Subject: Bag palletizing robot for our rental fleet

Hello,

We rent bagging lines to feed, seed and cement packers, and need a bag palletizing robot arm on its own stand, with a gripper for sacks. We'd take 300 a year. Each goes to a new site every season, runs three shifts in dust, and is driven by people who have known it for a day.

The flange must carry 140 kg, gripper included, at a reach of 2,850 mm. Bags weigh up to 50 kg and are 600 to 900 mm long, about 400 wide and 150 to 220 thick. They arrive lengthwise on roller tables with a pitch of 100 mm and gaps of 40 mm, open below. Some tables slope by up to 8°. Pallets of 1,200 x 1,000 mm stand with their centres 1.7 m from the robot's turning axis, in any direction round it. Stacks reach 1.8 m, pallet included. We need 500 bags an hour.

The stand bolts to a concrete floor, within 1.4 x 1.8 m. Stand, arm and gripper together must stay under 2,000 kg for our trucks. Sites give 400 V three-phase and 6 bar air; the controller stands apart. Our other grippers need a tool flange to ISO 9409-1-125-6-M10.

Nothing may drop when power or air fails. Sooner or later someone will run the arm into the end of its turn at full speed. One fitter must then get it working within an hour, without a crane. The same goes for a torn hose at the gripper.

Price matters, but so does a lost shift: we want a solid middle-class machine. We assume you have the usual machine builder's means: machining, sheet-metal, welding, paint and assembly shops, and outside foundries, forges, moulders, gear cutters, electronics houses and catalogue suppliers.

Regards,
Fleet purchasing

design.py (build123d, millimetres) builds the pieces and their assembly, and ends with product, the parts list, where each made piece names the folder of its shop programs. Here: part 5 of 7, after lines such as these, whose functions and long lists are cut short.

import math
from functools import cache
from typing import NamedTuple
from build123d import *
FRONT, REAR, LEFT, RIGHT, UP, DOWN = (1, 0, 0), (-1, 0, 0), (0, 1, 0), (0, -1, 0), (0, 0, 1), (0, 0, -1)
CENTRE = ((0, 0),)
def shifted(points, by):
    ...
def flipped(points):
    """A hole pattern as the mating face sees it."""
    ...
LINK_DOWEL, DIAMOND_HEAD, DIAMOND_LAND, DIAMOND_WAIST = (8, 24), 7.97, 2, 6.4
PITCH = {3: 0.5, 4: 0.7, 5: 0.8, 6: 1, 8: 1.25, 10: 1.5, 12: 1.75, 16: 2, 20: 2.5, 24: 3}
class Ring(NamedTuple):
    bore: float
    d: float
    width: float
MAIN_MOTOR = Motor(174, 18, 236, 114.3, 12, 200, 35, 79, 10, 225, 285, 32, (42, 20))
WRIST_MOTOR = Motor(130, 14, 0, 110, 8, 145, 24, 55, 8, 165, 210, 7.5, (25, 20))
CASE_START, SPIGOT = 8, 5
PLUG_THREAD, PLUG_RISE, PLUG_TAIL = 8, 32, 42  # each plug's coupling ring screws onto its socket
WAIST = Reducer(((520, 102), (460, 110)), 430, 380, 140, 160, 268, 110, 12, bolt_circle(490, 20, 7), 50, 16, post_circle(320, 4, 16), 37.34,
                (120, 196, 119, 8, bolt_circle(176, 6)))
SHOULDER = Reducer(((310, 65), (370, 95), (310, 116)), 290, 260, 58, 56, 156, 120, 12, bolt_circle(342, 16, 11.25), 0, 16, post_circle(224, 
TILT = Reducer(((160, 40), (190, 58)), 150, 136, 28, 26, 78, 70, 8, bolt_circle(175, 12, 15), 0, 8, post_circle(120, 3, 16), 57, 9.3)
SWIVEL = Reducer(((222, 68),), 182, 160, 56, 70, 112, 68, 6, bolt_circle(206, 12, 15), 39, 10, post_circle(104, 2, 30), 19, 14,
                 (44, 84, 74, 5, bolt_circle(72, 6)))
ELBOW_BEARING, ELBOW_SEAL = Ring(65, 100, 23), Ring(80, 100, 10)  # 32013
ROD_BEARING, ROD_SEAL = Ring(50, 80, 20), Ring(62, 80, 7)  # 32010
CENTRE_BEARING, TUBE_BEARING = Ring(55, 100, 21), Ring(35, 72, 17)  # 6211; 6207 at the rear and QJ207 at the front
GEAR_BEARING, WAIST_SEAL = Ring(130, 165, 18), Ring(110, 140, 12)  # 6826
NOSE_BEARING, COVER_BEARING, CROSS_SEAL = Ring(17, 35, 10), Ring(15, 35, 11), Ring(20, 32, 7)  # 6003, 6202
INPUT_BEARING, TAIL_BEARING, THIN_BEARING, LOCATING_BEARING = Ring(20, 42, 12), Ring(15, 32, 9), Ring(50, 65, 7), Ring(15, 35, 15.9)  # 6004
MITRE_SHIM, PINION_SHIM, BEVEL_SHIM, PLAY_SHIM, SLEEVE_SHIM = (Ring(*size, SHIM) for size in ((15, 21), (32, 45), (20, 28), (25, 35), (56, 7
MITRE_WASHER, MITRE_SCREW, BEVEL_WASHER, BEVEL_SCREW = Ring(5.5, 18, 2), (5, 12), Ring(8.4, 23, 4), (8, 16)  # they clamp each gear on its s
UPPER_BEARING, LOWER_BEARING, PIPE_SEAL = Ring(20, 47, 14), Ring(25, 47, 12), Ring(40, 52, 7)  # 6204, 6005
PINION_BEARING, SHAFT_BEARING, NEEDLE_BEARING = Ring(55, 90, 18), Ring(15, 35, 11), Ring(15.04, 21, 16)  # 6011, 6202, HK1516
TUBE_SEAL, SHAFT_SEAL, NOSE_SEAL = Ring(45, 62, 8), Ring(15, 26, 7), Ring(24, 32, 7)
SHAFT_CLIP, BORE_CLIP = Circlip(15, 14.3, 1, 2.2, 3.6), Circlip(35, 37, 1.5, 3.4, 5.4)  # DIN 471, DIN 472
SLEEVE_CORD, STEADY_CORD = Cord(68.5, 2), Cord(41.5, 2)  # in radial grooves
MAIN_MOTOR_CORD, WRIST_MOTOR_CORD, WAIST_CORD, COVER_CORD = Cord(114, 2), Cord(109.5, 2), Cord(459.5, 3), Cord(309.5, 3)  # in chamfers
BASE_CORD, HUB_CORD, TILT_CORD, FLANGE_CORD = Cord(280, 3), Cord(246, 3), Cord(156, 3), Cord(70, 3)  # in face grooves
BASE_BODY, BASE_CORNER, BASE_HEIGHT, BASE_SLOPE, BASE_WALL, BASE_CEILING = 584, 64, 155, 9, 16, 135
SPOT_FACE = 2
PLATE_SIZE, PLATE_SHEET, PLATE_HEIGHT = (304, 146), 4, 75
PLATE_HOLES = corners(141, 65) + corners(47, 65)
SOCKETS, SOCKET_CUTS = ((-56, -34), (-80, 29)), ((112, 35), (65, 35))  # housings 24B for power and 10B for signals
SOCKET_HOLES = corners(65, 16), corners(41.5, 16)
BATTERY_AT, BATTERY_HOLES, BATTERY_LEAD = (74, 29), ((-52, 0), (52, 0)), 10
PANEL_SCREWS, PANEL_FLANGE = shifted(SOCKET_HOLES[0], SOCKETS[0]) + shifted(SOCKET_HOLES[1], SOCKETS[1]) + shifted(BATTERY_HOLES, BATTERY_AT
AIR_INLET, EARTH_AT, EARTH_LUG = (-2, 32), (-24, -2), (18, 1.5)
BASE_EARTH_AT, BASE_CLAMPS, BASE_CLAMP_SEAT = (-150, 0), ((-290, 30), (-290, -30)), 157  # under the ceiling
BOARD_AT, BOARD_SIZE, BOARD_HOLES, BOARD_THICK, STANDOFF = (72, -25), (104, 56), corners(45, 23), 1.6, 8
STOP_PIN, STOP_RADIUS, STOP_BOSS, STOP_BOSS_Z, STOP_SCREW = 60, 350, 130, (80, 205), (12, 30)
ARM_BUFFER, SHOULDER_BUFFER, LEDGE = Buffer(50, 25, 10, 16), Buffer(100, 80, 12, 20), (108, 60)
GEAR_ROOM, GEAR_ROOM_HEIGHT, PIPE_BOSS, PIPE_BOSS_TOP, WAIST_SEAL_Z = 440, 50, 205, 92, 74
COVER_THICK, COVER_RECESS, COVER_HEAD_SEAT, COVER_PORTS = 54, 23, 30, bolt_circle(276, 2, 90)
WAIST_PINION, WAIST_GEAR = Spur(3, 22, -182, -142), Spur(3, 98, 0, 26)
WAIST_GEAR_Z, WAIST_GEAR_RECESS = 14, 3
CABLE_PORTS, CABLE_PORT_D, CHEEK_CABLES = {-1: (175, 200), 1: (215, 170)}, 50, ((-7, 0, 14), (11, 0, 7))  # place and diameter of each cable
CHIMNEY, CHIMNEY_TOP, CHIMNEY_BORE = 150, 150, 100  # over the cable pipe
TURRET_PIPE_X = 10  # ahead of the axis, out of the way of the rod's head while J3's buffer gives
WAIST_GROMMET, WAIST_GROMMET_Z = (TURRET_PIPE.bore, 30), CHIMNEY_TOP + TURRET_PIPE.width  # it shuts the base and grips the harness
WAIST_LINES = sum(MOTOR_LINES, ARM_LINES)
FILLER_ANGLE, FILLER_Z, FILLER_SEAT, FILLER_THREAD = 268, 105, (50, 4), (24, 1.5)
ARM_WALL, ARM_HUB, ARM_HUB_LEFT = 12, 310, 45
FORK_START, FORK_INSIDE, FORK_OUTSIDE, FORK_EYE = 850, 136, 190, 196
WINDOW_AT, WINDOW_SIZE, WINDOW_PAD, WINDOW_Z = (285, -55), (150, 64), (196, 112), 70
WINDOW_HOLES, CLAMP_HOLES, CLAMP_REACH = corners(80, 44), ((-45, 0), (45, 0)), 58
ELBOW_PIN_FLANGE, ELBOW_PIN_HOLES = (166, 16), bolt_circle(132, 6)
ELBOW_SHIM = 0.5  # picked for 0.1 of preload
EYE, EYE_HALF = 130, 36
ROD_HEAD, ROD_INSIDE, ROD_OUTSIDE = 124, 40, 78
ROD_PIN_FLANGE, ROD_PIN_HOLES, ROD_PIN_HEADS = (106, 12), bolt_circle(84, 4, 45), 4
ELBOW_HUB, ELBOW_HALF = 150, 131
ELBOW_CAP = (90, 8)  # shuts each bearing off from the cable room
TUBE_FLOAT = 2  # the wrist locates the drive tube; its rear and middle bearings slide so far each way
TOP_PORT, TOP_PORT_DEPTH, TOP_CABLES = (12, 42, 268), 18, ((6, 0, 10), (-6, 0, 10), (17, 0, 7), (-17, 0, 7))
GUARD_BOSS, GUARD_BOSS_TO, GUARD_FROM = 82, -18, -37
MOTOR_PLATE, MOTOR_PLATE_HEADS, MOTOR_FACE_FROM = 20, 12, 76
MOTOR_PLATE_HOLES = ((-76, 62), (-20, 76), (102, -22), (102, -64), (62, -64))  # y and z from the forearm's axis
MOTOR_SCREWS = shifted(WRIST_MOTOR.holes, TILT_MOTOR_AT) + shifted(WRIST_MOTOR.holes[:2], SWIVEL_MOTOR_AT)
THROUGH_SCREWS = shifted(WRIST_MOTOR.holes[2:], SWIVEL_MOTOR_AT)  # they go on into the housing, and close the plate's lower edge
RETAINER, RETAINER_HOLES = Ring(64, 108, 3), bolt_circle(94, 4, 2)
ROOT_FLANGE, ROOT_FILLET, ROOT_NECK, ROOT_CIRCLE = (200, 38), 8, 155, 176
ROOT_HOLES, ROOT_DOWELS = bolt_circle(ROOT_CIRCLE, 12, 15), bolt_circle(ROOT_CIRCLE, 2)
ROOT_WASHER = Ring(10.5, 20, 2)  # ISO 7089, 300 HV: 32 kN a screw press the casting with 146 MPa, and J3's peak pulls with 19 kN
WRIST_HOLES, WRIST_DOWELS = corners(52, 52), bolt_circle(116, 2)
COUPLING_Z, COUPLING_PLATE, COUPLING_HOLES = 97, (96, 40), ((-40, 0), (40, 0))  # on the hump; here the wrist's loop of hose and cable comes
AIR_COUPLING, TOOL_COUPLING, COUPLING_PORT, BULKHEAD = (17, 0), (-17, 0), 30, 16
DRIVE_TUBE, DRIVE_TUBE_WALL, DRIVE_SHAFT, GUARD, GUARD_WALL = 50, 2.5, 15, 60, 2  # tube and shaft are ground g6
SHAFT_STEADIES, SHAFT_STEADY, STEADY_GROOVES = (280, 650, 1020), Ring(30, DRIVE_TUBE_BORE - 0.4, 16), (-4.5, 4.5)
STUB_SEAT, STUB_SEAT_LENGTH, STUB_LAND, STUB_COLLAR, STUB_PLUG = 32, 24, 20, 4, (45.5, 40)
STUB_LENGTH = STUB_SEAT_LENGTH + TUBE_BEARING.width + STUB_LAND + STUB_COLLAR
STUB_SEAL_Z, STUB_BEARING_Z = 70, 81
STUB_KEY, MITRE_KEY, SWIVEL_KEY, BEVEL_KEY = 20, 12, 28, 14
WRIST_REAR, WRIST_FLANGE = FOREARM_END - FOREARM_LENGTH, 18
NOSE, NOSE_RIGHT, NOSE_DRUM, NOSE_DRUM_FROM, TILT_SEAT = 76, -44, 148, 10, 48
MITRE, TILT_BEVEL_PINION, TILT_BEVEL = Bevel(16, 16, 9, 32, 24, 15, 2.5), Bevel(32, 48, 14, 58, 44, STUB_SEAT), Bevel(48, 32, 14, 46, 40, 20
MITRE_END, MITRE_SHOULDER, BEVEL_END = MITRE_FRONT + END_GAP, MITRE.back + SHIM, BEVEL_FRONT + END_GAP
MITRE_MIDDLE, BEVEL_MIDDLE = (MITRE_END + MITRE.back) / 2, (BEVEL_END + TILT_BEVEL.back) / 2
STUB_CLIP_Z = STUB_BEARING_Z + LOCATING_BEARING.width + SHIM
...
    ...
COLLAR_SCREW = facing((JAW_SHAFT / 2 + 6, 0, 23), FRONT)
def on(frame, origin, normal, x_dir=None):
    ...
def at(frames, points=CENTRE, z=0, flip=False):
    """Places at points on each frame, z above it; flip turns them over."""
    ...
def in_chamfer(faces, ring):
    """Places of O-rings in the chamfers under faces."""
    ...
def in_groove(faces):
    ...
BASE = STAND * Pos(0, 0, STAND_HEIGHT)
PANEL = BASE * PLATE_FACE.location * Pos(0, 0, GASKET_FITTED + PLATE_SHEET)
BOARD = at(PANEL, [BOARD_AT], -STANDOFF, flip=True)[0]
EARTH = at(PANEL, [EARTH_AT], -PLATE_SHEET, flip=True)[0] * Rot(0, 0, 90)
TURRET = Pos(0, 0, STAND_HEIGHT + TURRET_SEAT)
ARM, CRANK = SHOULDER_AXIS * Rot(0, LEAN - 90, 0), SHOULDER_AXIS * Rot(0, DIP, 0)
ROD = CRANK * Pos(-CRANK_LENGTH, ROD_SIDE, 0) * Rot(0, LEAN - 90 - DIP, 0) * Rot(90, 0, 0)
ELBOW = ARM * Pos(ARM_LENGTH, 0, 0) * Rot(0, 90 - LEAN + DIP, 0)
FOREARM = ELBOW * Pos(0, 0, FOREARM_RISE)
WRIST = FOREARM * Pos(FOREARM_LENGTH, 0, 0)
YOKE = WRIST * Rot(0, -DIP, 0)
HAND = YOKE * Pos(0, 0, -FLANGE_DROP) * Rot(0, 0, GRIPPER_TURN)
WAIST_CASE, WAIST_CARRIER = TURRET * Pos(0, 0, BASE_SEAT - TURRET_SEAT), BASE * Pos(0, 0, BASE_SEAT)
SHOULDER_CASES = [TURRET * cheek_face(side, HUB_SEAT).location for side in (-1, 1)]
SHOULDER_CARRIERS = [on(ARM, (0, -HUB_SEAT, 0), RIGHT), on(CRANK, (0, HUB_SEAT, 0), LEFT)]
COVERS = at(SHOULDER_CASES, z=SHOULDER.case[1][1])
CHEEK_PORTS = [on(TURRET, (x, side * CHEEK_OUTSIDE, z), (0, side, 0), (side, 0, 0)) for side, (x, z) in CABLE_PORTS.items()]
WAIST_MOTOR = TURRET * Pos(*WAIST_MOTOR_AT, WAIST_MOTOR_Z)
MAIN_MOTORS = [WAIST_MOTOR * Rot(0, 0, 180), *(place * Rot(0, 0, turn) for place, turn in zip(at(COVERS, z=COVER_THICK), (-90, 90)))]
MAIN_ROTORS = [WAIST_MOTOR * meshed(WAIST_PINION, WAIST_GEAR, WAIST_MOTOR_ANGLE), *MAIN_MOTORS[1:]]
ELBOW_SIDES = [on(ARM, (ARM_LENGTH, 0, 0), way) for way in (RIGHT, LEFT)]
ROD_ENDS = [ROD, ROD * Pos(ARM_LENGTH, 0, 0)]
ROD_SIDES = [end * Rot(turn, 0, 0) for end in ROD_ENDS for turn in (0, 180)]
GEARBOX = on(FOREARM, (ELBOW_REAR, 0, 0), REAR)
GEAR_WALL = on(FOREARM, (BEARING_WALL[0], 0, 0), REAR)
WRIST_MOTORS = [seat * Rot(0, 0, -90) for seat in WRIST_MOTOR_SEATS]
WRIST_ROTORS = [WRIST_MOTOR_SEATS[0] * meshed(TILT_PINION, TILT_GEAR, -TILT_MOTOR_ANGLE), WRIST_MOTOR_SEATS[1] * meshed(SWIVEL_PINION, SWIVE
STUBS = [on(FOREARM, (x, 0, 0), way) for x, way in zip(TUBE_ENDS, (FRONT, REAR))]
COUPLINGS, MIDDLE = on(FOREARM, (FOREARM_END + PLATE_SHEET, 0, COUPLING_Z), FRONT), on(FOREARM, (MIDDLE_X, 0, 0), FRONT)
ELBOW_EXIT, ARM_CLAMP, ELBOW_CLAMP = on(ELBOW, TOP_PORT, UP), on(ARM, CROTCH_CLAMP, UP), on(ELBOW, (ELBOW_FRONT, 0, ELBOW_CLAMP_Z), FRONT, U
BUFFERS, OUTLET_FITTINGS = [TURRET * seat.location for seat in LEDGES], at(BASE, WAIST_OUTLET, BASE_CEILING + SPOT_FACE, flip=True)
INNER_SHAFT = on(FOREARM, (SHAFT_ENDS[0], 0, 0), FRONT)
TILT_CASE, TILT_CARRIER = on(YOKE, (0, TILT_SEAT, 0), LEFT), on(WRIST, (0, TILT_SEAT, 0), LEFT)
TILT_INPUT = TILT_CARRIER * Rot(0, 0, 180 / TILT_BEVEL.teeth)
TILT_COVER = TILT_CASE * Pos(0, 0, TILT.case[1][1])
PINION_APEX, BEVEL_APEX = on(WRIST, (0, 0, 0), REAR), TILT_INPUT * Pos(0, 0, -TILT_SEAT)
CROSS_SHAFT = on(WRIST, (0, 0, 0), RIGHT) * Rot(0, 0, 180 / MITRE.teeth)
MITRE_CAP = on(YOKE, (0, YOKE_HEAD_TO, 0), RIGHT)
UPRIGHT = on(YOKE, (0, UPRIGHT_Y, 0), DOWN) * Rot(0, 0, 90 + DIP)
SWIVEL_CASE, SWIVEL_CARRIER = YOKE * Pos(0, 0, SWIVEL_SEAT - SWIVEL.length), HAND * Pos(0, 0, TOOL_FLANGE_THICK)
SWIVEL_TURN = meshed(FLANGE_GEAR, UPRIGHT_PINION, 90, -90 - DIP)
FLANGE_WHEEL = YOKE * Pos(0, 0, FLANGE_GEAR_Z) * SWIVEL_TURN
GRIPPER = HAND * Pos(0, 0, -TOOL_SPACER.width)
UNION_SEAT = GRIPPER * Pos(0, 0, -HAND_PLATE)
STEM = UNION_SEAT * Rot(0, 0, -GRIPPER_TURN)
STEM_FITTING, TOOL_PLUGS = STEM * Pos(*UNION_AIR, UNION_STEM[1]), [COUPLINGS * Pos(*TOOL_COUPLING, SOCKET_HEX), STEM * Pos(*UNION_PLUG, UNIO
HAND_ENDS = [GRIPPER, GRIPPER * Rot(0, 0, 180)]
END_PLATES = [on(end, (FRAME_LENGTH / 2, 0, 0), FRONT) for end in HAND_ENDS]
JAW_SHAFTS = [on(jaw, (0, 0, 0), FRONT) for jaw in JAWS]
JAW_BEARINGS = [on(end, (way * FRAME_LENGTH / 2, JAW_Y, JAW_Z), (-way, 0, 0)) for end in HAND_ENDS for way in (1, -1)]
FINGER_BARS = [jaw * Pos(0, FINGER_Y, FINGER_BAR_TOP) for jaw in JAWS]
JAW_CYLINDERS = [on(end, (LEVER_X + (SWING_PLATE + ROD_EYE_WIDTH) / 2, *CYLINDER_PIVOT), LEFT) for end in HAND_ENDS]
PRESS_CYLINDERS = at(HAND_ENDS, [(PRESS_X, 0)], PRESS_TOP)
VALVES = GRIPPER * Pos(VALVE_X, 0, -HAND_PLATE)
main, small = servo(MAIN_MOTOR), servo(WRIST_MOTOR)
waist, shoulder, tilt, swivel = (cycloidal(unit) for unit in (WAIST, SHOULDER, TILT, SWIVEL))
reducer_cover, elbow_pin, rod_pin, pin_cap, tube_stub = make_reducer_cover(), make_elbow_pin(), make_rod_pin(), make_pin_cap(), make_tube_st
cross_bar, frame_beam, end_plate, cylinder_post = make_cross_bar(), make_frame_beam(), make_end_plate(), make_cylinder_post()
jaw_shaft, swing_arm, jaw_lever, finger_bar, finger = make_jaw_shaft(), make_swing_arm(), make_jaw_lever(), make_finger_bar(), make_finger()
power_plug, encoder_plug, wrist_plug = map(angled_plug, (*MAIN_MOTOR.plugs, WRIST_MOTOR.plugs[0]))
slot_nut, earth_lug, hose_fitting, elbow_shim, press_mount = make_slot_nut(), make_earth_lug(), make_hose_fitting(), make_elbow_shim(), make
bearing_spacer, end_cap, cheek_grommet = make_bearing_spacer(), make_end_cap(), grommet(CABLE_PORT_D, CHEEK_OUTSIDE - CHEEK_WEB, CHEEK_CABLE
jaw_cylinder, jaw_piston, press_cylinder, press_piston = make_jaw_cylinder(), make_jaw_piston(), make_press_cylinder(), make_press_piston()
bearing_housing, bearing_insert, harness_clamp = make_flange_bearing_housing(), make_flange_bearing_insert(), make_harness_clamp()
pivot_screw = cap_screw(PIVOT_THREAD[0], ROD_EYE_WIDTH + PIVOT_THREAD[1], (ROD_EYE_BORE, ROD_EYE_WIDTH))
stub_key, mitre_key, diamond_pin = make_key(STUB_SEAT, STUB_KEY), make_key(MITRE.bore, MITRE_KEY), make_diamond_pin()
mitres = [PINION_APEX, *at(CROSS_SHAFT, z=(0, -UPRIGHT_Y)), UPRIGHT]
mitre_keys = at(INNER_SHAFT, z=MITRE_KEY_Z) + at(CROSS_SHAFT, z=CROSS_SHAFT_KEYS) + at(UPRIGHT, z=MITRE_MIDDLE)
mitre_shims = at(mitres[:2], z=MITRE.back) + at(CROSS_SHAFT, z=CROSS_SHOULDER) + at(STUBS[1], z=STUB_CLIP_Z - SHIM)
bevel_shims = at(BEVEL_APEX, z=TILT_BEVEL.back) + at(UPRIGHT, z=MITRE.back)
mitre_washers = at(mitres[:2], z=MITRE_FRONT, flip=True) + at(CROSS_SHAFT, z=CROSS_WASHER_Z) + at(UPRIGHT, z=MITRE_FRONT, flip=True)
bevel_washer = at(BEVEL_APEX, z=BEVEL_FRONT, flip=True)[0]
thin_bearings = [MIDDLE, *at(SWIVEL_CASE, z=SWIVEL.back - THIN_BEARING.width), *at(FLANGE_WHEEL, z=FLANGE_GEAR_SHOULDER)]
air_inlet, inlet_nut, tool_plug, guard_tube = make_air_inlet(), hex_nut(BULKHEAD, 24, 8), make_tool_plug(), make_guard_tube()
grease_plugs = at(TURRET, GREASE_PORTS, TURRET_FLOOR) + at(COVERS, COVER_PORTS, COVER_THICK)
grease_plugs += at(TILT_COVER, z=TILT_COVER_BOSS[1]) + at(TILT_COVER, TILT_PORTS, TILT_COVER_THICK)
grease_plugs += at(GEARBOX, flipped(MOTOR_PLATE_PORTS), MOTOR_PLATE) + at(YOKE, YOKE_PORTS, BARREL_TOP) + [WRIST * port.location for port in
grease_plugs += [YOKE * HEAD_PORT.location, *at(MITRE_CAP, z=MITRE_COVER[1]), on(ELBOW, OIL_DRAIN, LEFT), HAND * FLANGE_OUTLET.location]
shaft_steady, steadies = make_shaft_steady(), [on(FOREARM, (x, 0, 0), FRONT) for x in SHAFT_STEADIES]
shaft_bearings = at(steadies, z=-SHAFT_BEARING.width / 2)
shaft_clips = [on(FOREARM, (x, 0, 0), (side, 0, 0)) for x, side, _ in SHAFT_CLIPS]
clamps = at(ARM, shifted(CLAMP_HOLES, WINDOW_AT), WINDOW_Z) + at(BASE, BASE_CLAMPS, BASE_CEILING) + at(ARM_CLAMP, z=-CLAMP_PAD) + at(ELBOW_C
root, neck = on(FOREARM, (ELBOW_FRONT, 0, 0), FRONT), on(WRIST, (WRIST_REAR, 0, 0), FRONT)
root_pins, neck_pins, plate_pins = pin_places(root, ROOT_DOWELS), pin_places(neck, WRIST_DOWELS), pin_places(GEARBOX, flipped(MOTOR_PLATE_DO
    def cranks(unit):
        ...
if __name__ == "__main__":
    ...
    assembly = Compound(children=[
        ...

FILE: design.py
        *[place * cap_screw(6, 16) for place in at(PANEL, PLATE_HOLES)],  # Plate screw
        PANEL * Pos(*EARTH_AT) * cap_screw(6, 16),  # Earth screw-1
        *[place * earth_lug for place in (EARTH, BASE * BASE_EARTH.location)],  # Earth lug
        BASE * BASE_EARTH.location * Pos(0, 0, EARTH_LUG[1]) * cap_screw(6, 12),  # Base earth screw-1
        EARTH * Pos(0, 0, EARTH_LUG[1]) * hex_nut(6, 10, 5.2),  # Earth nut-1
        PANEL * Pos(*SOCKETS[0]) * panel_socket(SOCKET_CUTS[0], SOCKET_HOLES[0]),  # Power socket-1
        PANEL * Pos(*SOCKETS[1]) * panel_socket(SOCKET_CUTS[1], SOCKET_HOLES[1]),  # Signal socket-1
        PANEL * Pos(*BATTERY_AT) * make_battery_box(),  # Battery box-1
        PANEL * Pos(*AIR_INLET) * air_inlet,  # Air inlet-1
        PANEL * Pos(*AIR_INLET, -PLATE_SHEET) * Rot(180, 0, 0) * inlet_nut,  # Inlet nut-1
        *[place * cap_screw(4, 10) for place in at(PANEL, PANEL_SCREWS, PANEL_FLANGE)],  # Panel screw
        *[place * plain_ring(Ring(3, 4.2, STANDOFF)) for place in at(BOARD, BOARD_HOLES, -STANDOFF)],  # Standoff
        BOARD * make_encoder_board(),  # Encoder board-1
        *[place * cap_screw(3, 6) for place in at(BOARD, BOARD_HOLES, BOARD_THICK)],  # Board screw

        WAIST_CASE * waist["case"],  # Waist reducer case-1
        WAIST_CARRIER * waist["carrier"],  # Waist reducer carrier-1
        WAIST_CASE * waist["input"],  # Waist reducer input-1
        *[place * waist["bearing"] for place in at(WAIST_CASE, z=waist["bearing seats"])],  # Waist reducer bearing
        *[place * waist["disc"] for place in at(WAIST_CARRIER, z=waist["disc seats"])],  # Waist reducer disc
        *[place * waist["crankshaft"] for place in at(WAIST_CARRIER, cranks(WAIST))],  # Waist reducer crankshaft
        *[place * cap_screw(16, 50) for place in at(BASE, WAIST.carrier_holes, BASE_CEILING + SPOT_FACE, flip=True)],  # Waist carrier screw
        *[place * cap_screw(12, 70) for place in at(WAIST_CASE, WAIST.case_holes, WAIST.head_seat, flip=True)],  # Waist case screw
        *[place * o_ring(BASE_CORD) for place in in_groove(WAIST_CARRIER)],  # Base O-ring
        *[place * o_ring(WAIST_CORD) for place in in_chamfer(at(TURRET, flip=True), WAIST_CORD)],  # Waist O-ring
        TURRET * make_turret(),  # Turret-1
        TURRET * Pos(STOP_RADIUS, 0) * make_stop_pin(),  # Stop pin-1
        TURRET * STOP_SCREW_SEAT.location * set_screw(*STOP_SCREW),  # Stop screw-1
        *[place * stop_buffer(SHOULDER_BUFFER) for place in BUFFERS],  # Shoulder buffer
        *[ARM * seat.location * stop_buffer(ARM_BUFFER) for seat in ARM_BOSSES],  # Buffer
        TURRET * Pos(TURRET_PIPE_X, 0, CHIMNEY_TOP) * make_turret_pipe(),  # Turret pipe-1
        TURRET * Pos(TURRET_PIPE_X, 0, WAIST_GROMMET_Z) * grommet(*WAIST_GROMMET, WAIST_LINES),  # Waist grommet-1
        *[place * cheek_grommet for place in CHEEK_PORTS],  # Cheek grommet
        TURRET * Pos(0, 0, WAIST_GEAR_Z) * make_waist_gear(),  # Waist gear-1
        *[place * cap_screw(8, 35) for place in at(TURRET, WAIST.hollow[-1], WAIST_GEAR_Z + WAIST_GEAR.end)],  # Waist gear screw
        TURRET * Pos(0, 0, GEAR_ROOM_HEIGHT) * inner_ring(GEAR_BEARING),  # Gear bearing inner-1
        TURRET * Pos(0, 0, GEAR_ROOM_HEIGHT) * outer_ring(GEAR_BEARING),  # Gear bearing outer-1
        TURRET * Pos(0, 0, WAIST_SEAL_Z) * lip_seal(WAIST_SEAL),  # Waist seal-1
        TURRET * FILLER_FACE.location * Pos(0, 0, -FILLER_SEAT[1]) * screw_plug(FILLER_THREAD[0], 16, 48, 8),  # Filler plug-1
        *[place * screw_plug(10, 7, 14, 3) for place in grease_plugs],  # Grease plug
        MAIN_ROTORS[0] * make_waist_pinion(),  # Waist pinion-1
        WAIST_MOTOR * Pos(0, 0, WAIST_PINION.end) * inner_ring(PINION_BEARING),  # Pinion bearing inner-1
        WAIST_MOTOR * Pos(0, 0, WAIST_PINION.end) * outer_ring(PINION_BEARING),  # Pinion bearing outer-1
        *[place * cap_screw(10, 60) for place in at(MAIN_ROTORS[0], z=WAIST_BOLT_SEAT, flip=True)],  # Waist draw bolt

        *[place * main["case"] for place in MAIN_MOTORS],  # Main motor case
        *[place * main["stator"] for place in MAIN_MOTORS],  # Main motor stator
        *[place * main["rotor"] for place in MAIN_ROTORS],  # Main motor rotor
        *[place * main["bearing"] for place in at(MAIN_MOTORS, z=main["bearing seats"])],  # Main motor bearing
        *[place * main["seal"] for place in at(MAIN_MOTORS, z=-SPIGOT)],  # Main motor seal
        *[place * main["brake"] for place in MAIN_MOTORS],  # Main motor brake
        *[place * main["encoder"] for place in MAIN_MOTORS],  # Main motor encoder
        *[place * main["cap"] for place in MAIN_MOTORS],  # Main motor cap
        *[place * cap_screw(12, 35) for place in at(MAIN_MOTORS, MAIN_MOTOR.holes, MAIN_MOTOR.flange)],  # Main motor screw
        *[place * o_ring(MAIN_MOTOR_CORD) for place in in_chamfer(MAIN_MOTORS, MAIN_MOTOR_CORD)],  # Main motor O-ring
        *[place * sockets(MAIN_MOTOR)[0] * power_plug for place in MAIN_MOTORS],  # Power plug
        *[place * sockets(WRIST_MOTOR)[0] * wrist_plug for place in WRIST_MOTORS],  # Wrist power plug
        *[place * sockets(motor)[1] * encoder_plug for motor, places in ((MAIN_MOTOR, MAIN_MOTORS), (WRIST_MOTOR, WRIST_MOTORS)) for place in places],  # Encoder plug

        *[place * shoulder["case"] for place in SHOULDER_CASES],  # Shoulder reducer case
        *[place * shoulder["carrier"] for place in SHOULDER_CARRIERS],  # Shoulder reducer carrier
        *[place * shoulder["input"] for place in MAIN_ROTORS[1:]],  # Shoulder reducer input
        *[place * shoulder["bearing"] for place in at(SHOULDER_CASES, z=shoulder["bearing seats"])],  # Shoulder reducer bearing
        *[place * shoulder["disc"] for place in at(SHOULDER_CARRIERS, z=shoulder["disc seats"])],  # Shoulder reducer disc
        *[place * shoulder["crankshaft"] for place in at(SHOULDER_CARRIERS, cranks(SHOULDER))],  # Shoulder reducer crankshaft
        *[place * cap_screw(10, 35) for place in at(MAIN_ROTORS[1:], z=INPUT_BOLT_SEAT, flip=True)],  # Shoulder draw bolt
        *[place * cap_screw(16, 120) for place in at(SHOULDER_CARRIERS, SHOULDER.carrier_holes, SHOULDER.back)],  # Shoulder carrier screw

        *[place * reducer_cover for place in COVERS],  # Reducer cover
        *[place * o_ring(COVER_CORD) for place in in_chamfer(at(COVERS, flip=True), COVER_CORD)],  # Cover O-ring
        *[place * o_ring(HUB_CORD) for place in in_groove(SHOULDER_CARRIERS)],  # Hub O-ring
        *[place * cap_screw(12, 80) for place in at(COVERS, SHOULDER.case_holes, COVER_HEAD_SEAT)],  # Shoulder case screw

        ARM * make_lower_arm(),  # Lower arm-1
        ARM * Pos(*WINDOW_AT, WINDOW_Z) * make_clamp_plate(),  # Clamp plate-1
        *[place * harness_clamp for place in clamps],  # Harness clamp
        ARM_CLAMP * cap_screw(6, 30),  # Arm clamp screw-1
        ELBOW_CLAMP * cap_screw(6, 35),  # Elbow clamp screw-1
        *[place * cap_screw(6, 35) for place in at(BASE, BASE_CLAMPS, BASE_CLAMP_SEAT)],  # Base clamp screw
        *[place * cap_screw(6, 16) for place in at(ARM, shifted(CLAMP_HOLES, WINDOW_AT), WINDOW_Z + PLATE_SHEET)],  # Harness screw
        *[place * cap_screw(6, 16) for place in at(ARM, shifted(WINDOW_HOLES, WINDOW_AT), WINDOW_Z + PLATE_SHEET)],  # Clamp plate screw
        CRANK * make_crank(),  # Crank-1
        on(CRANK, (0, 0, 0), LEFT) * make_centre_pin(),  # Centre pin-1
        on(ARM, (0, ARM_HUB_LEFT, 0), RIGHT) * inner_ring(CENTRE_BEARING),  # Centre bearing inner-1
        on(ARM, (0, ARM_HUB_LEFT, 0), RIGHT) * outer_ring(CENTRE_BEARING),  # Centre bearing outer-1
        ROD * make_drive_rod(),  # Drive rod-1
        *[place * rod_pin for place in at(ROD_ENDS, z=ROD_OUTSIDE)],  # Rod pin
        *[place * cap_screw(8, 20) for place in at(ROD_ENDS, ROD_PIN_HOLES, ROD_OUTSIDE + ROD_PIN_HEADS)],  # Rod pin screw
        *[place * pin_cap for place in at(ROD_SIDES[1::2], z=ROD_OUTSIDE)],  # Pin cap
        *[place * cap_screw(16, 40) for place in at(ROD_SIDES[1::2], z=ROD_OUTSIDE + ROD_PIN_FLANGE[1])],  # Pin cap screw
        *[place * inner_ring(ROD_BEARING, "taper") for place in at(ROD_SIDES, z=ROD_BEARING_Z)],  # Rod bearing inner
        *[place * outer_ring(ROD_BEARING, "taper") for place in at(ROD_SIDES, z=ROD_BEARING_Z)],  # Rod bearing outer
        *[place * lip_seal(ROD_SEAL) for place in at(ROD_SIDES, z=EYE_HALF - ROD_SEAL.width)],  # Rod seal
        *[place * bearing_spacer for place in ROD_ENDS],  # Bearing spacer

        ELBOW * make_elbow_housing(),  # Elbow housing-1
        ELBOW_EXIT * grommet(CABLE_PORT_D, TOP_PORT_DEPTH, TOP_CABLES),  # Elbow grommet-1
        *[place * elbow_pin for place in at(ELBOW_SIDES, z=FORK_OUTSIDE + ELBOW_SHIM)],  # Elbow pin
        *[place * cap_screw(10, 25) for place in at(ELBOW_SIDES, ELBOW_PIN_HOLES, FORK_OUTSIDE + ELBOW_SHIM + ELBOW_PIN_FLANGE[1] - SINK_10)],  # Elbow pin screw
        *[place * inner_ring(ELBOW_BEARING, "taper") for place in at(ELBOW_SIDES, z=ELBOW_BEARING_Y)],  # Elbow bearing inner
        *[place * outer_ring(ELBOW_BEARING, "taper") for place in at(ELBOW_SIDES, z=ELBOW_BEARING_Y)],  # Elbow bearing outer
        *[place * lip_seal(ELBOW_SEAL) for place in at(ELBOW_SIDES, z=ELBOW_HALF - ELBOW_SEAL.width)],  # Elbow seal
        *[place * Rot(0, 0, turn) * elbow_shim for turn in (0, 180) for place in at(ELBOW_SIDES, z=FORK_OUTSIDE)],  # Elbow shim
        *[place * end_cap for place in at(ELBOW_SIDES, z=ELBOW_BEARING_Y - 2 - ELBOW_CAP[1])],  # Elbow end cap
        GEARBOX * make_motor_plate(),  # Motor plate-1
        plate_pins[0] * dowel(*LINK_DOWEL),  # Motor plate dowel-1
        *[place * cap_screw(8, 25) for place in at(GEARBOX, flipped(MOTOR_PLATE_HOLES), MOTOR_PLATE_HEADS)],  # Motor plate screw
        *[place * small["case"] for place in WRIST_MOTORS],  # Wrist motor case
        *[place * small["stator"] for place in WRIST_MOTORS],  # Wrist motor stator
        *[place * small["rotor"] for place in WRIST_ROTORS],  # Wrist motor rotor
        *[place * small["bearing"] for place in at(WRIST_MOTORS, z=small["bearing seats"])],  # Wrist motor bearing
        *[place * small["seal"] for place in at(WRIST_MOTORS, z=-SPIGOT)],  # Wrist motor seal
        *[place * small["brake"] for place in WRIST_MOTORS],  # Wrist motor brake
        *[place * small["encoder"] for place in WRIST_MOTORS],  # Wrist motor encoder
        *[place * small["cap"] for place in WRIST_MOTORS],  # Wrist motor cap
        *[place * cap_screw(8, 30) for place in at(GEARBOX, flipped(MOTOR_SCREWS), MOTOR_PLATE + WRIST_MOTOR.flange)],  # Wrist motor screw
        *[place * cap_screw(8, 50) for place in at(GEARBOX, flipped(THROUGH_SCREWS), MOTOR_PLATE + WRIST_MOTOR.flange)],  # Through screw
        *[place * o_ring(WRIST_MOTOR_CORD) for place in in_chamfer(WRIST_MOTORS, WRIST_MOTOR_CORD)],  # Wrist motor O-ring
        WRIST_ROTORS[0] * make_tilt_pinion(),  # Tilt pinion-1
        *[place * cap_screw(8, 35) for place in at(WRIST_ROTORS[0], z=TILT_BOLT_SEAT, flip=True)],  # Tilt draw bolt
        WRIST_ROTORS[1] * make_swivel_pinion(),  # Swivel pinion-1
        *[place * cap_screw(8, 25) for place in at(WRIST_ROTORS[1], z=SWIVEL_BOLT_SEAT, flip=True)],  # Swivel draw bolt
        GEAR_WALL * Pos(0, 0, -TUBE_FLOAT) * make_tilt_gear(),  # Tilt gear-1
        on(FOREARM, (SWIVEL_GEAR_X, 0, 0), REAR) * make_swivel_gear(),  # Swivel gear-1
        GEAR_WALL * make_bearing_retainer(),  # Bearing retainer-1
        *[place * cap_screw(5, 12) for place in at(GEAR_WALL, RETAINER_HOLES, RETAINER.width)],  # Retainer screw

        FOREARM * make_forearm(),  # Forearm-1
        *[place * plain_ring(ROOT_WASHER) for place in at(root, ROOT_HOLES, ROOT_FLANGE[1] - SPOT_FACE)],  # Forearm washer
        *[place * cap_screw(10, 60) for place in at(root, ROOT_HOLES, ROOT_FLANGE[1] - SPOT_FACE + ROOT_WASHER.width)],  # Forearm screw
        *[place * dowel(*LINK_DOWEL) for place, _ in (root_pins, neck_pins)],  # Forearm dowel
        *[place * diamond_pin for _, place in (root_pins, neck_pins, plate_pins)],  # Diamond pin
        STUBS[0] * Pos(0, 0, STUB_LENGTH) * make_drive_tube(),  # Drive tube-1
        *[place * tube_stub for place in STUBS],  # Tube stub
        *[place * stub_key for place in at(STUBS, z=STUB_SEAT_LENGTH / 2)],  # Stub key
        STUBS[0] * Pos(0, 0, STUB_SEAT_LENGTH) * inner_ring(TUBE_BEARING),  # Tube bearing inner-1
        STUBS[0] * Pos(0, 0, STUB_SEAT_LENGTH) * outer_ring(TUBE_BEARING),  # Tube bearing outer-1
        STUBS[1] * Pos(0, 0, STUB_SEAT_LENGTH) * inner_ring(TUBE_BEARING),  # Bevel bearing inner-1
        STUBS[1] * Pos(0, 0, STUB_SEAT_LENGTH) * outer_ring(TUBE_BEARING),  # Bevel bearing outer-1
        STUBS[1] * Pos(0, 0, STUB_BEARING_Z) * inner_ring(LOCATING_BEARING),  # Locating bearing inner-1
        STUBS[1] * Pos(0, 0, STUB_BEARING_Z) * outer_ring(LOCATING_BEARING),  # Locating bearing outer-1
        *[place * plain_ring(NEEDLE_BEARING) for place in STUBS],  # Needle bearing
        *[place * lip_seal(SHAFT_SEAL) for place in at(STUBS, z=STUB_SEAL_Z)],  # Shaft seal
        *[place * lip_seal(TUBE_SEAL) for place in at(GEAR_WALL, z=TUBE_SEAL.width - WALL_SEAL_DEPTH, flip=True) + at(neck, z=SLEEVE_SEAL_Z + TUBE_SEAL.width, flip=True)],  # Tube seal
        *[on(FOREARM, (GUARD_FROM + k * (GUARD_LENGTH + GUARD_GAP), 0, 0), FRONT) * guard_tube for k in range(2)],  # Guard tube
        MIDDLE * make_middle_housing(),  # Middle housing-1
        MIDDLE * make_guard_ring(),  # Guard ring-1
        *[FOREARM * seat.location * set_screw(*MIDDLE_SCREW) for seat in MIDDLE_SEATS],  # Middle screw
        *[place * inner_ring(THIN_BEARING) for place in thin_bearings],  # Thin bearing inner
        *[place * outer_ring(THIN_BEARING) for place in thin_bearings],  # Thin bearing outer
        *[place * shaft_steady for place in steadies],  # Shaft steady
        *[place * o_ring(STEADY_CORD) for place in at(steadies, z=STEADY_GROOVES)],  # Steady O-ring
        *[place * inner_ring(SHAFT_BEARING) for place in shaft_bearings],  # Shaft bearing inner
        *[place * outer_ring(SHAFT_BEARING) for place in shaft_bearings],  # Shaft bearing outer
        COUPLINGS * Pos(0, 0, -PLATE_SHEET) * make_coupling_plate(),  # Coupling plate-1
        *[place * cap_screw(6, 16) for place in at(COUPLINGS, COUPLING_HOLES)],  # Coupling screw
        COUPLINGS * Pos(*AIR_COUPLING) * air_inlet,  # Hose union-1
        COUPLINGS * Pos(*TOOL_COUPLING) * make_tool_socket(),  # Tool socket-1
        *[place * inlet_nut for place in at(COUPLINGS, [AIR_COUPLING, TOOL_COUPLING], -PLATE_SHEET, flip=True)],  # Coupling nut
        *[place * tool_plug for place in TOOL_PLUGS],  # Tool plug
        neck * make_wrist_sleeve(),  # Wrist sleeve-1
        neck * Pos(0, 0, SLEEVE_GROOVE) * o_ring(SLEEVE_CORD),  # Sleeve O-ring-1
        neck * Pos(0, 0, SLEEVE_LENGTH) * plain_ring(SLEEVE_SHIM),  # Sleeve shim-1
        INNER_SHAFT * make_drive_shaft(),  # Drive shaft-1
        *[place * circlip(SHAFT_CLIP) for place in shaft_clips],  # Shaft circlip
        STUBS[1] * Pos(0, 0, STUB_CLIP_Z) * circlip(BORE_CLIP),  # Bore circlip-1
        INNER_SHAFT * Pos(0, 0, SWIVEL_KEY_Z) * make_key(DRIVE_SHAFT, SWIVEL_KEY),  # Swivel key-1

        WRIST * make_wrist_housing(),  # Wrist housing-1
        *[place * cap_screw(12, 35) for place in at(neck, WRIST_HOLES, WRIST_FLANGE - SPOT_FACE)],  # Wrist screw
        PINION_APEX * bevel_gear(TILT_BEVEL_PINION),  # Bevel pinion-1
        PINION_APEX * Pos(0, 0, TILT_BEVEL_PINION.back) * plain_ring(PINION_SHIM),  # Pinion shim-1
        BEVEL_APEX * bevel_gear(TILT_BEVEL),  # Bevel gear-1
        *[place * plain_ring(BEVEL_SHIM) for place in bevel_shims],  # Bevel shim
        BEVEL_APEX * Pos(0, 0, BEVEL_MIDDLE) * make_key(TILT_BEVEL.bore, BEVEL_KEY),  # Bevel key-1
        bevel_washer * plain_ring(BEVEL_WASHER),  # Bevel washer-1
        bevel_washer * Pos(0, 0, BEVEL_WASHER.width) * button_screw(*BEVEL_SCREW),  # Bevel screw-1
        *[place * bevel_gear(MITRE) for place in mitres],  # Mitre gear
        *[place * mitre_key for place in mitre_keys],  # Mitre key
        *[place * plain_ring(MITRE_SHIM) for place in mitre_shims],  # Mitre shim
        *[place * plain_ring(PLAY_SHIM) for place in (mitre_shims[-1], mitre_washers[2])],  # Play shim
        *[place * plain_ring(MITRE_WASHER) for place in mitre_washers],  # Mitre washer
        *[place * button_screw(*MITRE_SCREW) for place in at(mitre_washers, z=MITRE_WASHER.width)],  # Mitre screw
        TILT_CARRIER * inner_ring(INPUT_BEARING),  # Input bearing inner-1
        TILT_CARRIER * outer_ring(INPUT_BEARING),  # Input bearing outer-1
        TILT_CASE * Pos(0, 0, TILT.length) * inner_ring(TAIL_BEARING),  # Tail bearing inner-1
        TILT_CASE * Pos(0, 0, TILT.length) * outer_ring(TAIL_BEARING),  # Tail bearing outer-1
        TILT_CASE * tilt["case"],  # Tilt reducer case-1
        TILT_CARRIER * tilt["carrier"],  # Tilt reducer carrier-1
        TILT_INPUT * tilt["input"],  # Tilt reducer input-1
        *[place * tilt["bearing"] for place in at(TILT_CASE, z=tilt["bearing seats"])],  # Tilt reducer bearing
        *[place * tilt["disc"] for place in at(TILT_CARRIER, z=tilt["disc seats"])],  # Tilt reducer disc
        *[place * tilt["crankshaft"] for place in at(TILT_CARRIER, cranks(TILT))],  # Tilt reducer crankshaft
        *[place * cap_screw(8, 70) for place in at(TILT_CARRIER, TILT.carrier_holes, TILT.back)],  # Tilt carrier screw
        TILT_COVER * make_tilt_cover(),  # Tilt cover-1
        *[place * o_ring(TILT_CORD) for place in in_groove(at(TILT_COVER, flip=True))],  # Tilt O-ring
        *[place * cap_screw(8, 40) for place in at(TILT_COVER, TILT.case_holes, TILT_COVER_FLANGE)],  # Tilt case screw
        YOKE * make_wrist_yoke(),  # Wrist yoke-1
        CROSS_SHAFT * make_cross_shaft(),  # Cross shaft-1
        on(WRIST, (0, NOSE_RIGHT, 0), LEFT) * inner_ring(NOSE_BEARING),  # Nose bearing inner-1
        on(WRIST, (0, NOSE_RIGHT, 0), LEFT) * outer_ring(NOSE_BEARING),  # Nose bearing outer-1
        on(WRIST, (0, NOSE_RIGHT + NOSE_SEAL_DEPTH, 0), RIGHT) * lip_seal(NOSE_SEAL),  # Nose seal-1
        on(YOKE, (0, YOKE_HEAD_FROM - 2 - CROSS_SEAL.width, 0), LEFT) * lip_seal(CROSS_SEAL),  # Cross seal-1
        CROSS_SHAFT * Pos(0, 0, COVER_BEARING_Z) * inner_ring(COVER_BEARING),  # Cover bearing inner-1
        CROSS_SHAFT * Pos(0, 0, COVER_BEARING_Z) * outer_ring(COVER_BEARING),  # Cover bearing outer-1
        MITRE_CAP * make_mitre_cover(),  # Mitre cover-1
        *[place * cap_screw(6, 25) for place in at(MITRE_CAP, MITRE_COVER_HOLES, MITRE_COVER_HEADS)],  # Mitre cover screw
        UPRIGHT * make_upright_shaft(),  # Upright shaft-1
        on(YOKE, (0, UPRIGHT_Y, 0), DOWN, RIGHT) * make_upright_sleeve(),  # Upright sleeve-1
        on(YOKE, (0, UPRIGHT_Y - SLEEVE_SCREW_TOP, SLEEVE_SCREW_Z), RIGHT) * set_screw(*SLEEVE_SCREW, SLEEVE_SCREW_TIP),  # Sleeve screw-1
        UPRIGHT * Pos(0, 0, UPPER_SEAT) * inner_ring(UPPER_BEARING),  # Upper bearing inner-1
        UPRIGHT * Pos(0, 0, UPPER_SEAT) * outer_ring(UPPER_BEARING),  # Upper bearing outer-1
        UPRIGHT * Pos(0, 0, UPPER_SEAT - SUPPORT_RING.width) * plain_ring(SUPPORT_RING),  # Support ring-1
        UPRIGHT * Pos(0, 0, LOWER_SEAT) * inner_ring(LOWER_BEARING),  # Lower bearing inner-1
        UPRIGHT * Pos(0, 0, LOWER_SEAT) * outer_ring(LOWER_BEARING),  # Lower bearing outer-1
        FLANGE_WHEEL * make_flange_gear(),  # Flange gear-1
        *[place * cap_screw(5, 16) for place in at(FLANGE_WHEEL, SWIVEL.hollow[-1], FLANGE_GEAR_HEADS)],  # Flange gear screw
        SWIVEL_CASE * swivel["case"],  # Swivel reducer case-1
        SWIVEL_CARRIER * swivel["carrier"],  # Swivel reducer carrier-1
        SWIVEL_CASE * SWIVEL_TURN * swivel["input"],  # Swivel reducer input-1
        *[place * swivel["bearing"] for place in at(SWIVEL_CASE, z=swivel["bearing seats"])],  # Swivel reducer bearing
        *[place * swivel["disc"] for place in at(SWIVEL_CARRIER, z=swivel["disc seats"])],  # Swivel reducer disc
        *[place * swivel["crankshaft"] for place in at(SWIVEL_CARRIER, cranks(SWIVEL))],  # Swivel reducer crankshaft
        *[place * cap_screw(6, 40) for place in at(SWIVEL_CASE, SWIVEL.case_holes, SWIVEL.head_seat, flip=True)],  # Swivel case screw
        HAND * make_tool_flange(),  # Tool flange-1
        *[place * o_ring(FLANGE_CORD) for place in in_groove(SWIVEL_CARRIER)],  # Flange O-ring
        *[place * cap_screw(10, 30) for place in at(HAND, SWIVEL.carrier_holes, SINK_10, flip=True)],  # Flange screw
        HAND * Pos(0, 0, WRIST_PIPE_Z) * make_wrist_pipe(),  # Wrist pipe-1
        YOKE * Pos(0, 0, SWIVEL_SEAT + FLANGE_GEAR_ROOM + THIN_BEARING.width) * lip_seal(PIPE_SEAL),  # Pipe seal-1
        YOKE * Pos(0, 0, HOSE_BOSS[1]) * make_hose_tube(),  # Hose tube-1

        GRIPPER * make_tool_spacer(),  # Tool spacer-1
        GRIPPER * Pos(0, 0, -HAND_PLATE) * make_hand_plate(),  # Hand plate-1
        GRIPPER * Pos(0, 0, TOOL_SPACER.width / 2) * make_centring_ring(),  # Centring ring-1
        *[place * dowel(10, 60) for place in at(GRIPPER, TOOL_DOWEL, -10)],  # Tool dowel
        *[place * cap_screw(10, 70) for place in at(GRIPPER, TOOL_HOLES, -HAND_PLATE, flip=True)],  # Tool screw
        UNION_SEAT * make_union_housing(),  # Rotary union housing-1
        STEM * make_union_stem(),  # Rotary union stem-1
        *[place * hose_fitting for place in (STEM_FITTING, *OUTLET_FITTINGS)],  # Hose fitting
        *[place * cap_screw(5, 20) for place in at(UNION_SEAT, UNION_HOLES, -UNION_FLANGE[1], flip=True)],  # Union screw
        VALVES * make_valve_block(),  # Valve block-1
        *[place * cap_screw(5, 25) for place in at(VALVES, VALVE_HOLES, HAND_PLATE)],  # Valve screw
        *[on(end, (CROSS_BAR_X, 0, FRAME_TOP + PROFILE / 2), RIGHT) * cross_bar for end in HAND_ENDS],  # Cross bar
        *[on(end, (0, FRAME_BEAM_Y, FRAME_TOP - PROFILE), FRONT) * frame_beam for end in HAND_ENDS],  # Frame beam
        *[place * slot_nut for place in at(GRIPPER, FRAME_SCREWS, FRAME_TOP - SLOT_LIP)],  # Slot nut
        *[place * cap_screw(8, 65) for place in at(GRIPPER, FRAME_SCREWS)],  # Frame screw

        *[place * end_plate for place in END_PLATES],  # End plate
        *[place * cap_screw(8, 35) for place in at(END_PLATES, END_PLATE_SCREWS, END_PLATE)],  # End plate screw
        *[place * bearing_housing for place in JAW_BEARINGS],  # Jaw bearing outer
        *[place * bearing_insert for place in JAW_BEARINGS],  # Jaw bearing inner
        *[place * COLLAR_SCREW.location * set_screw(5, 6) for place in JAW_BEARINGS],  # Collar screw
        *[place * cap_screw(10, 25) for place in at(JAW_BEARINGS, JAW_BEARING_HOLES, JAW_BEARING_FOOT)],  # Jaw bearing screw
        *[place * jaw_shaft for place in JAW_SHAFTS],  # Jaw shaft
        *[place * swing_arm for place in at(JAW_SHAFTS, z=SWING_X)],  # Swing arm
        *[place * jaw_lever for place in at([shaft * Rot(0, 0, -LEVER_SHUT) for shaft in JAW_SHAFTS], z=LEVER_X)],  # Jaw lever
        *[on(place, (-SWING_HUB / 2, 0, 0), FRONT) * dowel(CROSS_PIN, SWING_HUB) for shaft in JAW_SHAFTS for place in (shaft * seat for seat in CROSS_PIN_SEATS)],  # Cross pin
        *[place * finger_bar for place in FINGER_BARS],  # Finger bar
        *[place * cap_screw(8, 45) for place in at(FINGER_BARS, [(x, y) for x in SWING_X for y in SWING_SCREW_Y], -FINGER_BAR[1], flip=True)],  # Bar screw
        *[place * finger for place in at(FINGER_BARS, [(x, (FINGER_SOCKET - FINGER_ROD) / 2) for x in FINGER_X])],  # Finger
        *[on(bar, (x, FINGER_BAR[0] / 2, FINGER_SCREW_Z), LEFT) * cap_screw(6, 25) for bar in FINGER_BARS for x in FINGER_X],  # Finger screw
        *[place * cylinder_post for place in at(END_PLATES, [CYLINDER_PIVOT], END_PLATE)],  # Cylinder post
        *[place * cap_screw(16, 35) for place in at(END_PLATES, [CYLINDER_PIVOT], flip=True)],  # Post screw
        *[place * jaw_cylinder for place in JAW_CYLINDERS],  # Jaw cylinder
        *[place * jaw_piston for place in JAW_CYLINDERS],  # Jaw piston
        *[place * pivot_screw for place in at(END_PLATES, [CYLINDER_PIVOT, LEVER_PIN], END_PLATE + POST_LENGTH + ROD_EYE_WIDTH)],  # Pivot screw
        *[place * press_cylinder for place in PRESS_CYLINDERS],  # Press cylinder
        *[place * press_piston for place in PRESS_CYLINDERS],  # Press piston
        *[place * cap_screw(8, 30) for place in at(END_PLATES, PRESS_SCREWS, END_PLATE)],  # Press cylinder screw
        *[place * press_mount for place in at(GRIPPER, PRESS_PLATE_HOLES, PRESS_Z)],  # Press mount
        GRIPPER * Pos(0, 0, PRESS_Z) * make_press_plate(),  # Press plate-1
        *[place * cap_screw(8, 12) for place in at(GRIPPER, PRESS_PLATE_HOLES, PRESS_Z - PRESS_SHEET, flip=True)],  # Press plate screw
    ])

    YELLOW, BLACK = "#e2b80f paint", "#1d1e22 paint"
    IRON, ALLOY_STEEL, STEEL, PLATE_ALLOY, PROFILE_ALLOY = "ductile iron", "alloy steel 42CrMo4", "mild steel S235", "aluminium 6061-T6", "aluminium 6063-T6"

    def made(material, finish, *names):
        return {name: {"folder": name.lower().replace(" ", "_"), "material": material, "finish": finish} for name in names}

    def bought(name, finish, grams, material="steel", threads=()):
        return {"bought": name, "finish": finish, "material": material, "grams": grams} | ({"threads": threads} if threads else {})

    def thread(d, points, z0, z1, male=False, pitch=None):
        return [{"male": male, "d": d, "pitch": pitch or PITCH[d], "from": [x, y, z0], "to": [x, y, z1]} for x, y in points]

    def coupling(plug, seat=Pos(), male=False):
        return [{"male": male, "d": plug - 2, "pitch": 1, "from": [*seat.position], "to": [*(seat * Pos(PLUG_THREAD + (not male), 0)).position]}]

    def motor_pieces(prefix, name, motor):
        shares = {"case": (0.26, BLACK), "stator": (0.36, "copper"), "rotor": (0.22, "steel"), "bearing": (0.01, "steel"), "brake": (0.11, "zinc steel"), "encoder": (0.015, "black plastic"), "cap": (0.015, "#9c1622 paint")}
        threads = {"rotor": thread(motor.draw_bolt, CENTRE, -motor.shaft_length, 24 - motor.shaft_length)}
        threads |= {part: coupling(motor.plugs[kind], sockets(motor)[kind], True) for kind, part in enumerate(("case", "cap"))}
        parts = {f"{prefix} motor {part}": bought(name, finish, round(1000 * motor.kg * share), threads=threads.get(part)) for part, (share, finish) in shares.items()}
        return parts | {f"{prefix} motor seal": bought(name, "black rubber", 14, "rubber FKM")}

    def reducer_pieces(prefix, name, unit, colour):
        parts, counts = cycloidal(unit), {"case": 1, "carrier": 1, "input": 1, "bearing": 2, "disc": 2, "crankshaft": 3}
        density = 1000 * unit.kg / sum(parts[part].volume * count for part, count in counts.items())
        threads = {}
        if unit.hollow:
            _, _, top, screw, holes = unit.hollow
            threads = {"carrier": thread(unit.carrier_screw, unit.carrier_holes, 0, 2 * unit.carrier_screw - 2), "input": thread(screw, holes, top, 0.97 * unit.length - 1)}
        if unit is TILT:
            threads = {"input": thread(BEVEL_SCREW[0], CENTRE, BEVEL_END - TILT_SEAT, BEVEL_END - TILT_SEAT + BEVEL_SCREW[1])}
        return {f"{prefix} reducer {part}": bought(name, colour if part == "case" else "steel", round(density * parts[part].volume), threads=threads.get(part)) for part in counts}

    def bearing_pieces(prefix, name, grams):
        return {f"{prefix} bearing {ring}": bought(name, "steel", grams / 2) for ring in ("inner", "outer")}

    def seal(ring):
        rubber = "FKM" if ring in (SHAFT_SEAL, NOSE_SEAL, CROSS_SEAL) else "NBR"  # these small lips rub at 3.8 to 4.5 m/s
        return bought("shaft seal DIN 3760 A {}x{}x{} {}".format(*ring, rubber), "black rubber", round(ring.d * ring.width / 25), f"rubber {rubber}")

    def polyurethane(buffer, grams):
        name = "polyurethane stop buffer {}x{} with stud M{}x{}, 92 Shore A".format(*buffer)
        return bought(name, "#d9a520 plastic", grams, "rubber PU", thread(buffer.stud, CENTRE, 0, -buffer.stud_length, True))

    screws = {
        "M3x6": ["Board screw"], "M4x10": ["Panel screw"], "M5x12": ["Retainer screw"], "M5x16": ["Flange gear screw"], "M5x20": ["Union screw"], "M5x25": ["Valve screw"],
        "M6x12": ["Regulator screw", "Base earth screw"], "M6x16": ["Plate screw", "Earth screw", "Hatch screw", "Harness screw", "Clamp plate screw", "Coupling screw"],
        "M6x25": ["Finger screw", "Mitre cover screw"], "M6x30": ["Arm clamp screw"], "M6x35": ["Base clamp screw", "Elbow clamp screw"], "M6x40": ["Swivel case screw"],
        "M8x12": ["Press plate screw"], "M8x20": ["Rod pin screw"], "M8x25": ["Motor plate screw", "Swivel draw bolt"], "M8x30": ["Wrist motor screw", "Press cylinder screw"],
        "M8x35": ["Waist gear screw", "Tilt draw bolt", "End plate screw"], "M8x40": ["Tilt case screw"], "M8x45": ["Bar screw"], "M8x50": ["Through screw"],
        "M8x65": ["Frame screw"], "M8x70": ["Tilt carrier screw"],
        "M10x25": ["Elbow pin screw", "Jaw bearing screw"], "M10x30": ["Flange screw"], "M10x35": ["Shoulder draw bolt"],
        "M10x60": ["Waist draw bolt", "Forearm screw"], "M10x70": ["Tool screw"], "M12x35": ["Main motor screw", "Wrist screw"], "M12x70": ["Waist case screw"], "M12x80": ["Shoulder case screw"],
        "M16x35": ["Post screw"], "M16x40": ["Pin cap screw"], "M16x50": ["Waist carrier screw"], "M16x120": ["Shoulder carrier screw"], "M20x50": ["Base bolt"],
    }
    cords = {
        "Main motor": MAIN_MOTOR_CORD, "Wrist motor": WRIST_MOTOR_CORD, "Waist": WAIST_CORD, "Cover": COVER_CORD,
        "Base": BASE_CORD, "Hub": HUB_CORD, "Tilt": TILT_CORD, "Flange": FLANGE_CORD, "Sleeve": SLEEVE_CORD, "Steady": STEADY_CORD,
    }
    seals = {"Waist": WAIST_SEAL, "Rod": ROD_SEAL, "Elbow": ELBOW_SEAL, "Tube": TUBE_SEAL, "Shaft": SHAFT_SEAL, "Nose": NOSE_SEAL, "Cross": CROSS_SEAL, "Pipe": PIPE_SEAL}
    shims = {"Mitre": MITRE_SHIM, "Pinion": PINION_SHIM, "Bevel": BEVEL_SHIM, "Play": PLAY_SHIM, "Sleeve": SLEEVE_SHIM}
    dowels = {"Base dowel": "16x40", "Pawl dowel": "20x200", "Motor plate dowel": "8x24", "Forearm dowel": "8x24", "Tool dowel": "10x60", "Cross pin": "10x55"}
    jaw_drive = "cushioned pneumatic cylinder ISO 15552 80x100 with eyes, flow controls, reed switch and spring-closed end lock 5000 N at the rod end"
    press_drive = "guided pneumatic cylinder 32x125 with two guide rods in slide bearings"
    union = "rotary union, one air way 10 bar for 12 mm hose, with slip ring, 8 poles 24 V 2 A, to 300 rpm"
    stem_top = UNION_STEM[1]
    stem_threads = thread(FITTING_THREAD[0], [UNION_AIR], stem_top, stem_top - FITTING_THREAD[1] - 2, pitch=1.5) + thread(TOOL_PLUG_THREAD, [UNION_PLUG], stem_top, stem_top + PLUG_THREAD, True, 1)
    socket_threads = thread(BULKHEAD, CENTRE, 0, -14, True, 1.5) + thread(TOOL_PLUG_THREAD, CENTRE, SOCKET_HEX, SOCKET_HEX + PLUG_THREAD, True, 1)
    bulkhead_union = bought("push-on bulkhead union M16x1.5 for 12 mm hose", "nickel", 40, "brass", thread(BULKHEAD, CENTRE, 0, -18, True, 1.5))
    side_holes = [{"male": False, "d": 8, "pitch": PITCH[8], "from": [PRESS_BODY / 2, y, z - PRESS_BODY_LENGTH / 2], "to": [PRESS_BODY / 2 - 18, y, z - PRESS_BODY_LENGTH / 2]} for y, z in PRESS_HOLES]
    pieces = {
        **made(STEEL, BLACK, "Floor beam", "Beam cap", "Anchor lug", "Leg", "Rail", "Top plate", "Connector plate", "Coupling plate"),
        **made("steel DC01", BLACK, "Hatch"),
        **made(IRON, "#2a2c36 paint", "Base"),
        **made(IRON, YELLOW, "Turret", "Reducer cover", "Lower arm", "Crank", "Drive rod", "Wrist housing", "Wrist yoke"),
        **made("aluminium A356", YELLOW, "Elbow housing", "Forearm"),  # heat-treated to T6 before machining
        **made(PLATE_ALLOY, YELLOW, "Motor plate", "Tilt cover", "Mitre cover"),
        **made(ALLOY_STEEL, "steel", "Waist gear", "Waist pinion", "Tilt pinion", "Swivel pinion", "Tilt gear", "Swivel gear", "Flange gear", "Upright shaft", "Cross shaft", "Centre pin", "Tube stub"),
        **made(ALLOY_STEEL, "blackened steel", "Elbow pin", "Rod pin", "Pin cap", "Tool flange", "Stop pawl"),
        **made("structural steel S355", "steel", "Cable pipe", "Wrist pipe", "Drive tube", "Bearing spacer", "Upright sleeve", "Middle housing"),
        **made("structural steel S355", "blackened steel", "Stop pin", "Hose tube"),
        **made("structural steel S355", YELLOW, "Turret pipe"),
        **made("acetal (POM)", "white plastic", "Pipe liner"),
        **made(PLATE_ALLOY, "aluminium", "Wrist sleeve", "Shaft steady", "Guard tube", "Guard ring"),
        **made("rubber NBR", "black rubber", "Plate gasket", "Hatch gasket"),  # 50 Shore A
        **made("hardened shaft steel", "steel", "Drive shaft", "Jaw shaft"),
        **made(STEEL, "zinc steel", "Clamp plate", "Bearing retainer", "Cylinder post", "Centring ring"),
        **made(PLATE_ALLOY, "aluminium", "Tool spacer", "Hand plate", "End plate", "Finger bar"),
        **made(PLATE_ALLOY, "black anodised aluminium", "Swing arm", "Jaw lever"),
        **made(PROFILE_ALLOY, "aluminium", "Cross bar", "Frame beam"),
        **made("aluminium 5052-H32", "dark grey paint", "Press plate"),
        **made("stainless steel 304", "stainless steel", "Finger", "Elbow shim"),
        **made("FR4", "green plastic", "Encoder board"),
        **motor_pieces("Main", "AC servo motor 400 V 4.5 kW 30 N m, to 4400 rpm, with shaft seal, 24 V 40 N m brake, and an absolute encoder that also reports the winding's temperature", MAIN_MOTOR),
        **motor_pieces("Wrist", "AC servo motor 400 V 1.6 kW 8 N m, to 5000 rpm, with shaft seal, 24 V 10 N m brake, and an absolute encoder that also reports the winding's temperature", WRIST_MOTOR),
        **reducer_pieces("Waist", "hollow cycloidal reducer 37.34:1 3920 N m with main bearings and seal", WAIST, BLACK),
        **reducer_pieces("Shoulder", "cycloidal reducer 185:1 4410 N m with main bearings, seal and input gear", SHOULDER, "steel"),
        **reducer_pieces("Tilt", "cycloidal reducer 57:1 784 N m with main bearings, seal, input shaft and the seat for its bearing", TILT, YELLOW),
        **reducer_pieces("Swivel", "hollow cycloidal reducer 19:1 490 N m with main bearings, seal and the seat for its input's bearing", SWIVEL, YELLOW),
        **bearing_pieces("Gear", "ball bearing 6826-2RS 130x165x18", 930),
        **bearing_pieces("Centre", "ball bearing 6211-2RS C4 55x100x21", 610),
        **bearing_pieces("Rod", "tapered roller bearing 32010 50x80x20", 370),
        **bearing_pieces("Elbow", "tapered roller bearing 32013 65x100x23", 630),
        **bearing_pieces("Tube", "ball bearing 6207 35x72x17", 290),
        **bearing_pieces("Bevel", "four-point ball bearing QJ207 35x72x17", 350),
        **bearing_pieces("Locating", "double-row angular contact ball bearing 3202-2RS 15x35x15.9", 66),
        **bearing_pieces("Thin", "ball bearing 6810-2RS C3 50x65x7", 52),
        **bearing_pieces("Input", "ball bearing 6004 C3 20x42x12", 68),
        **bearing_pieces("Tail", "ball bearing 6002 C3 15x32x9", 30),
        **bearing_pieces("Pinion", "ball bearing 6011 55x90x18", 390),
        **bearing_pieces("Shaft", "ball bearing 6202-2RS 15x35x11", 45),
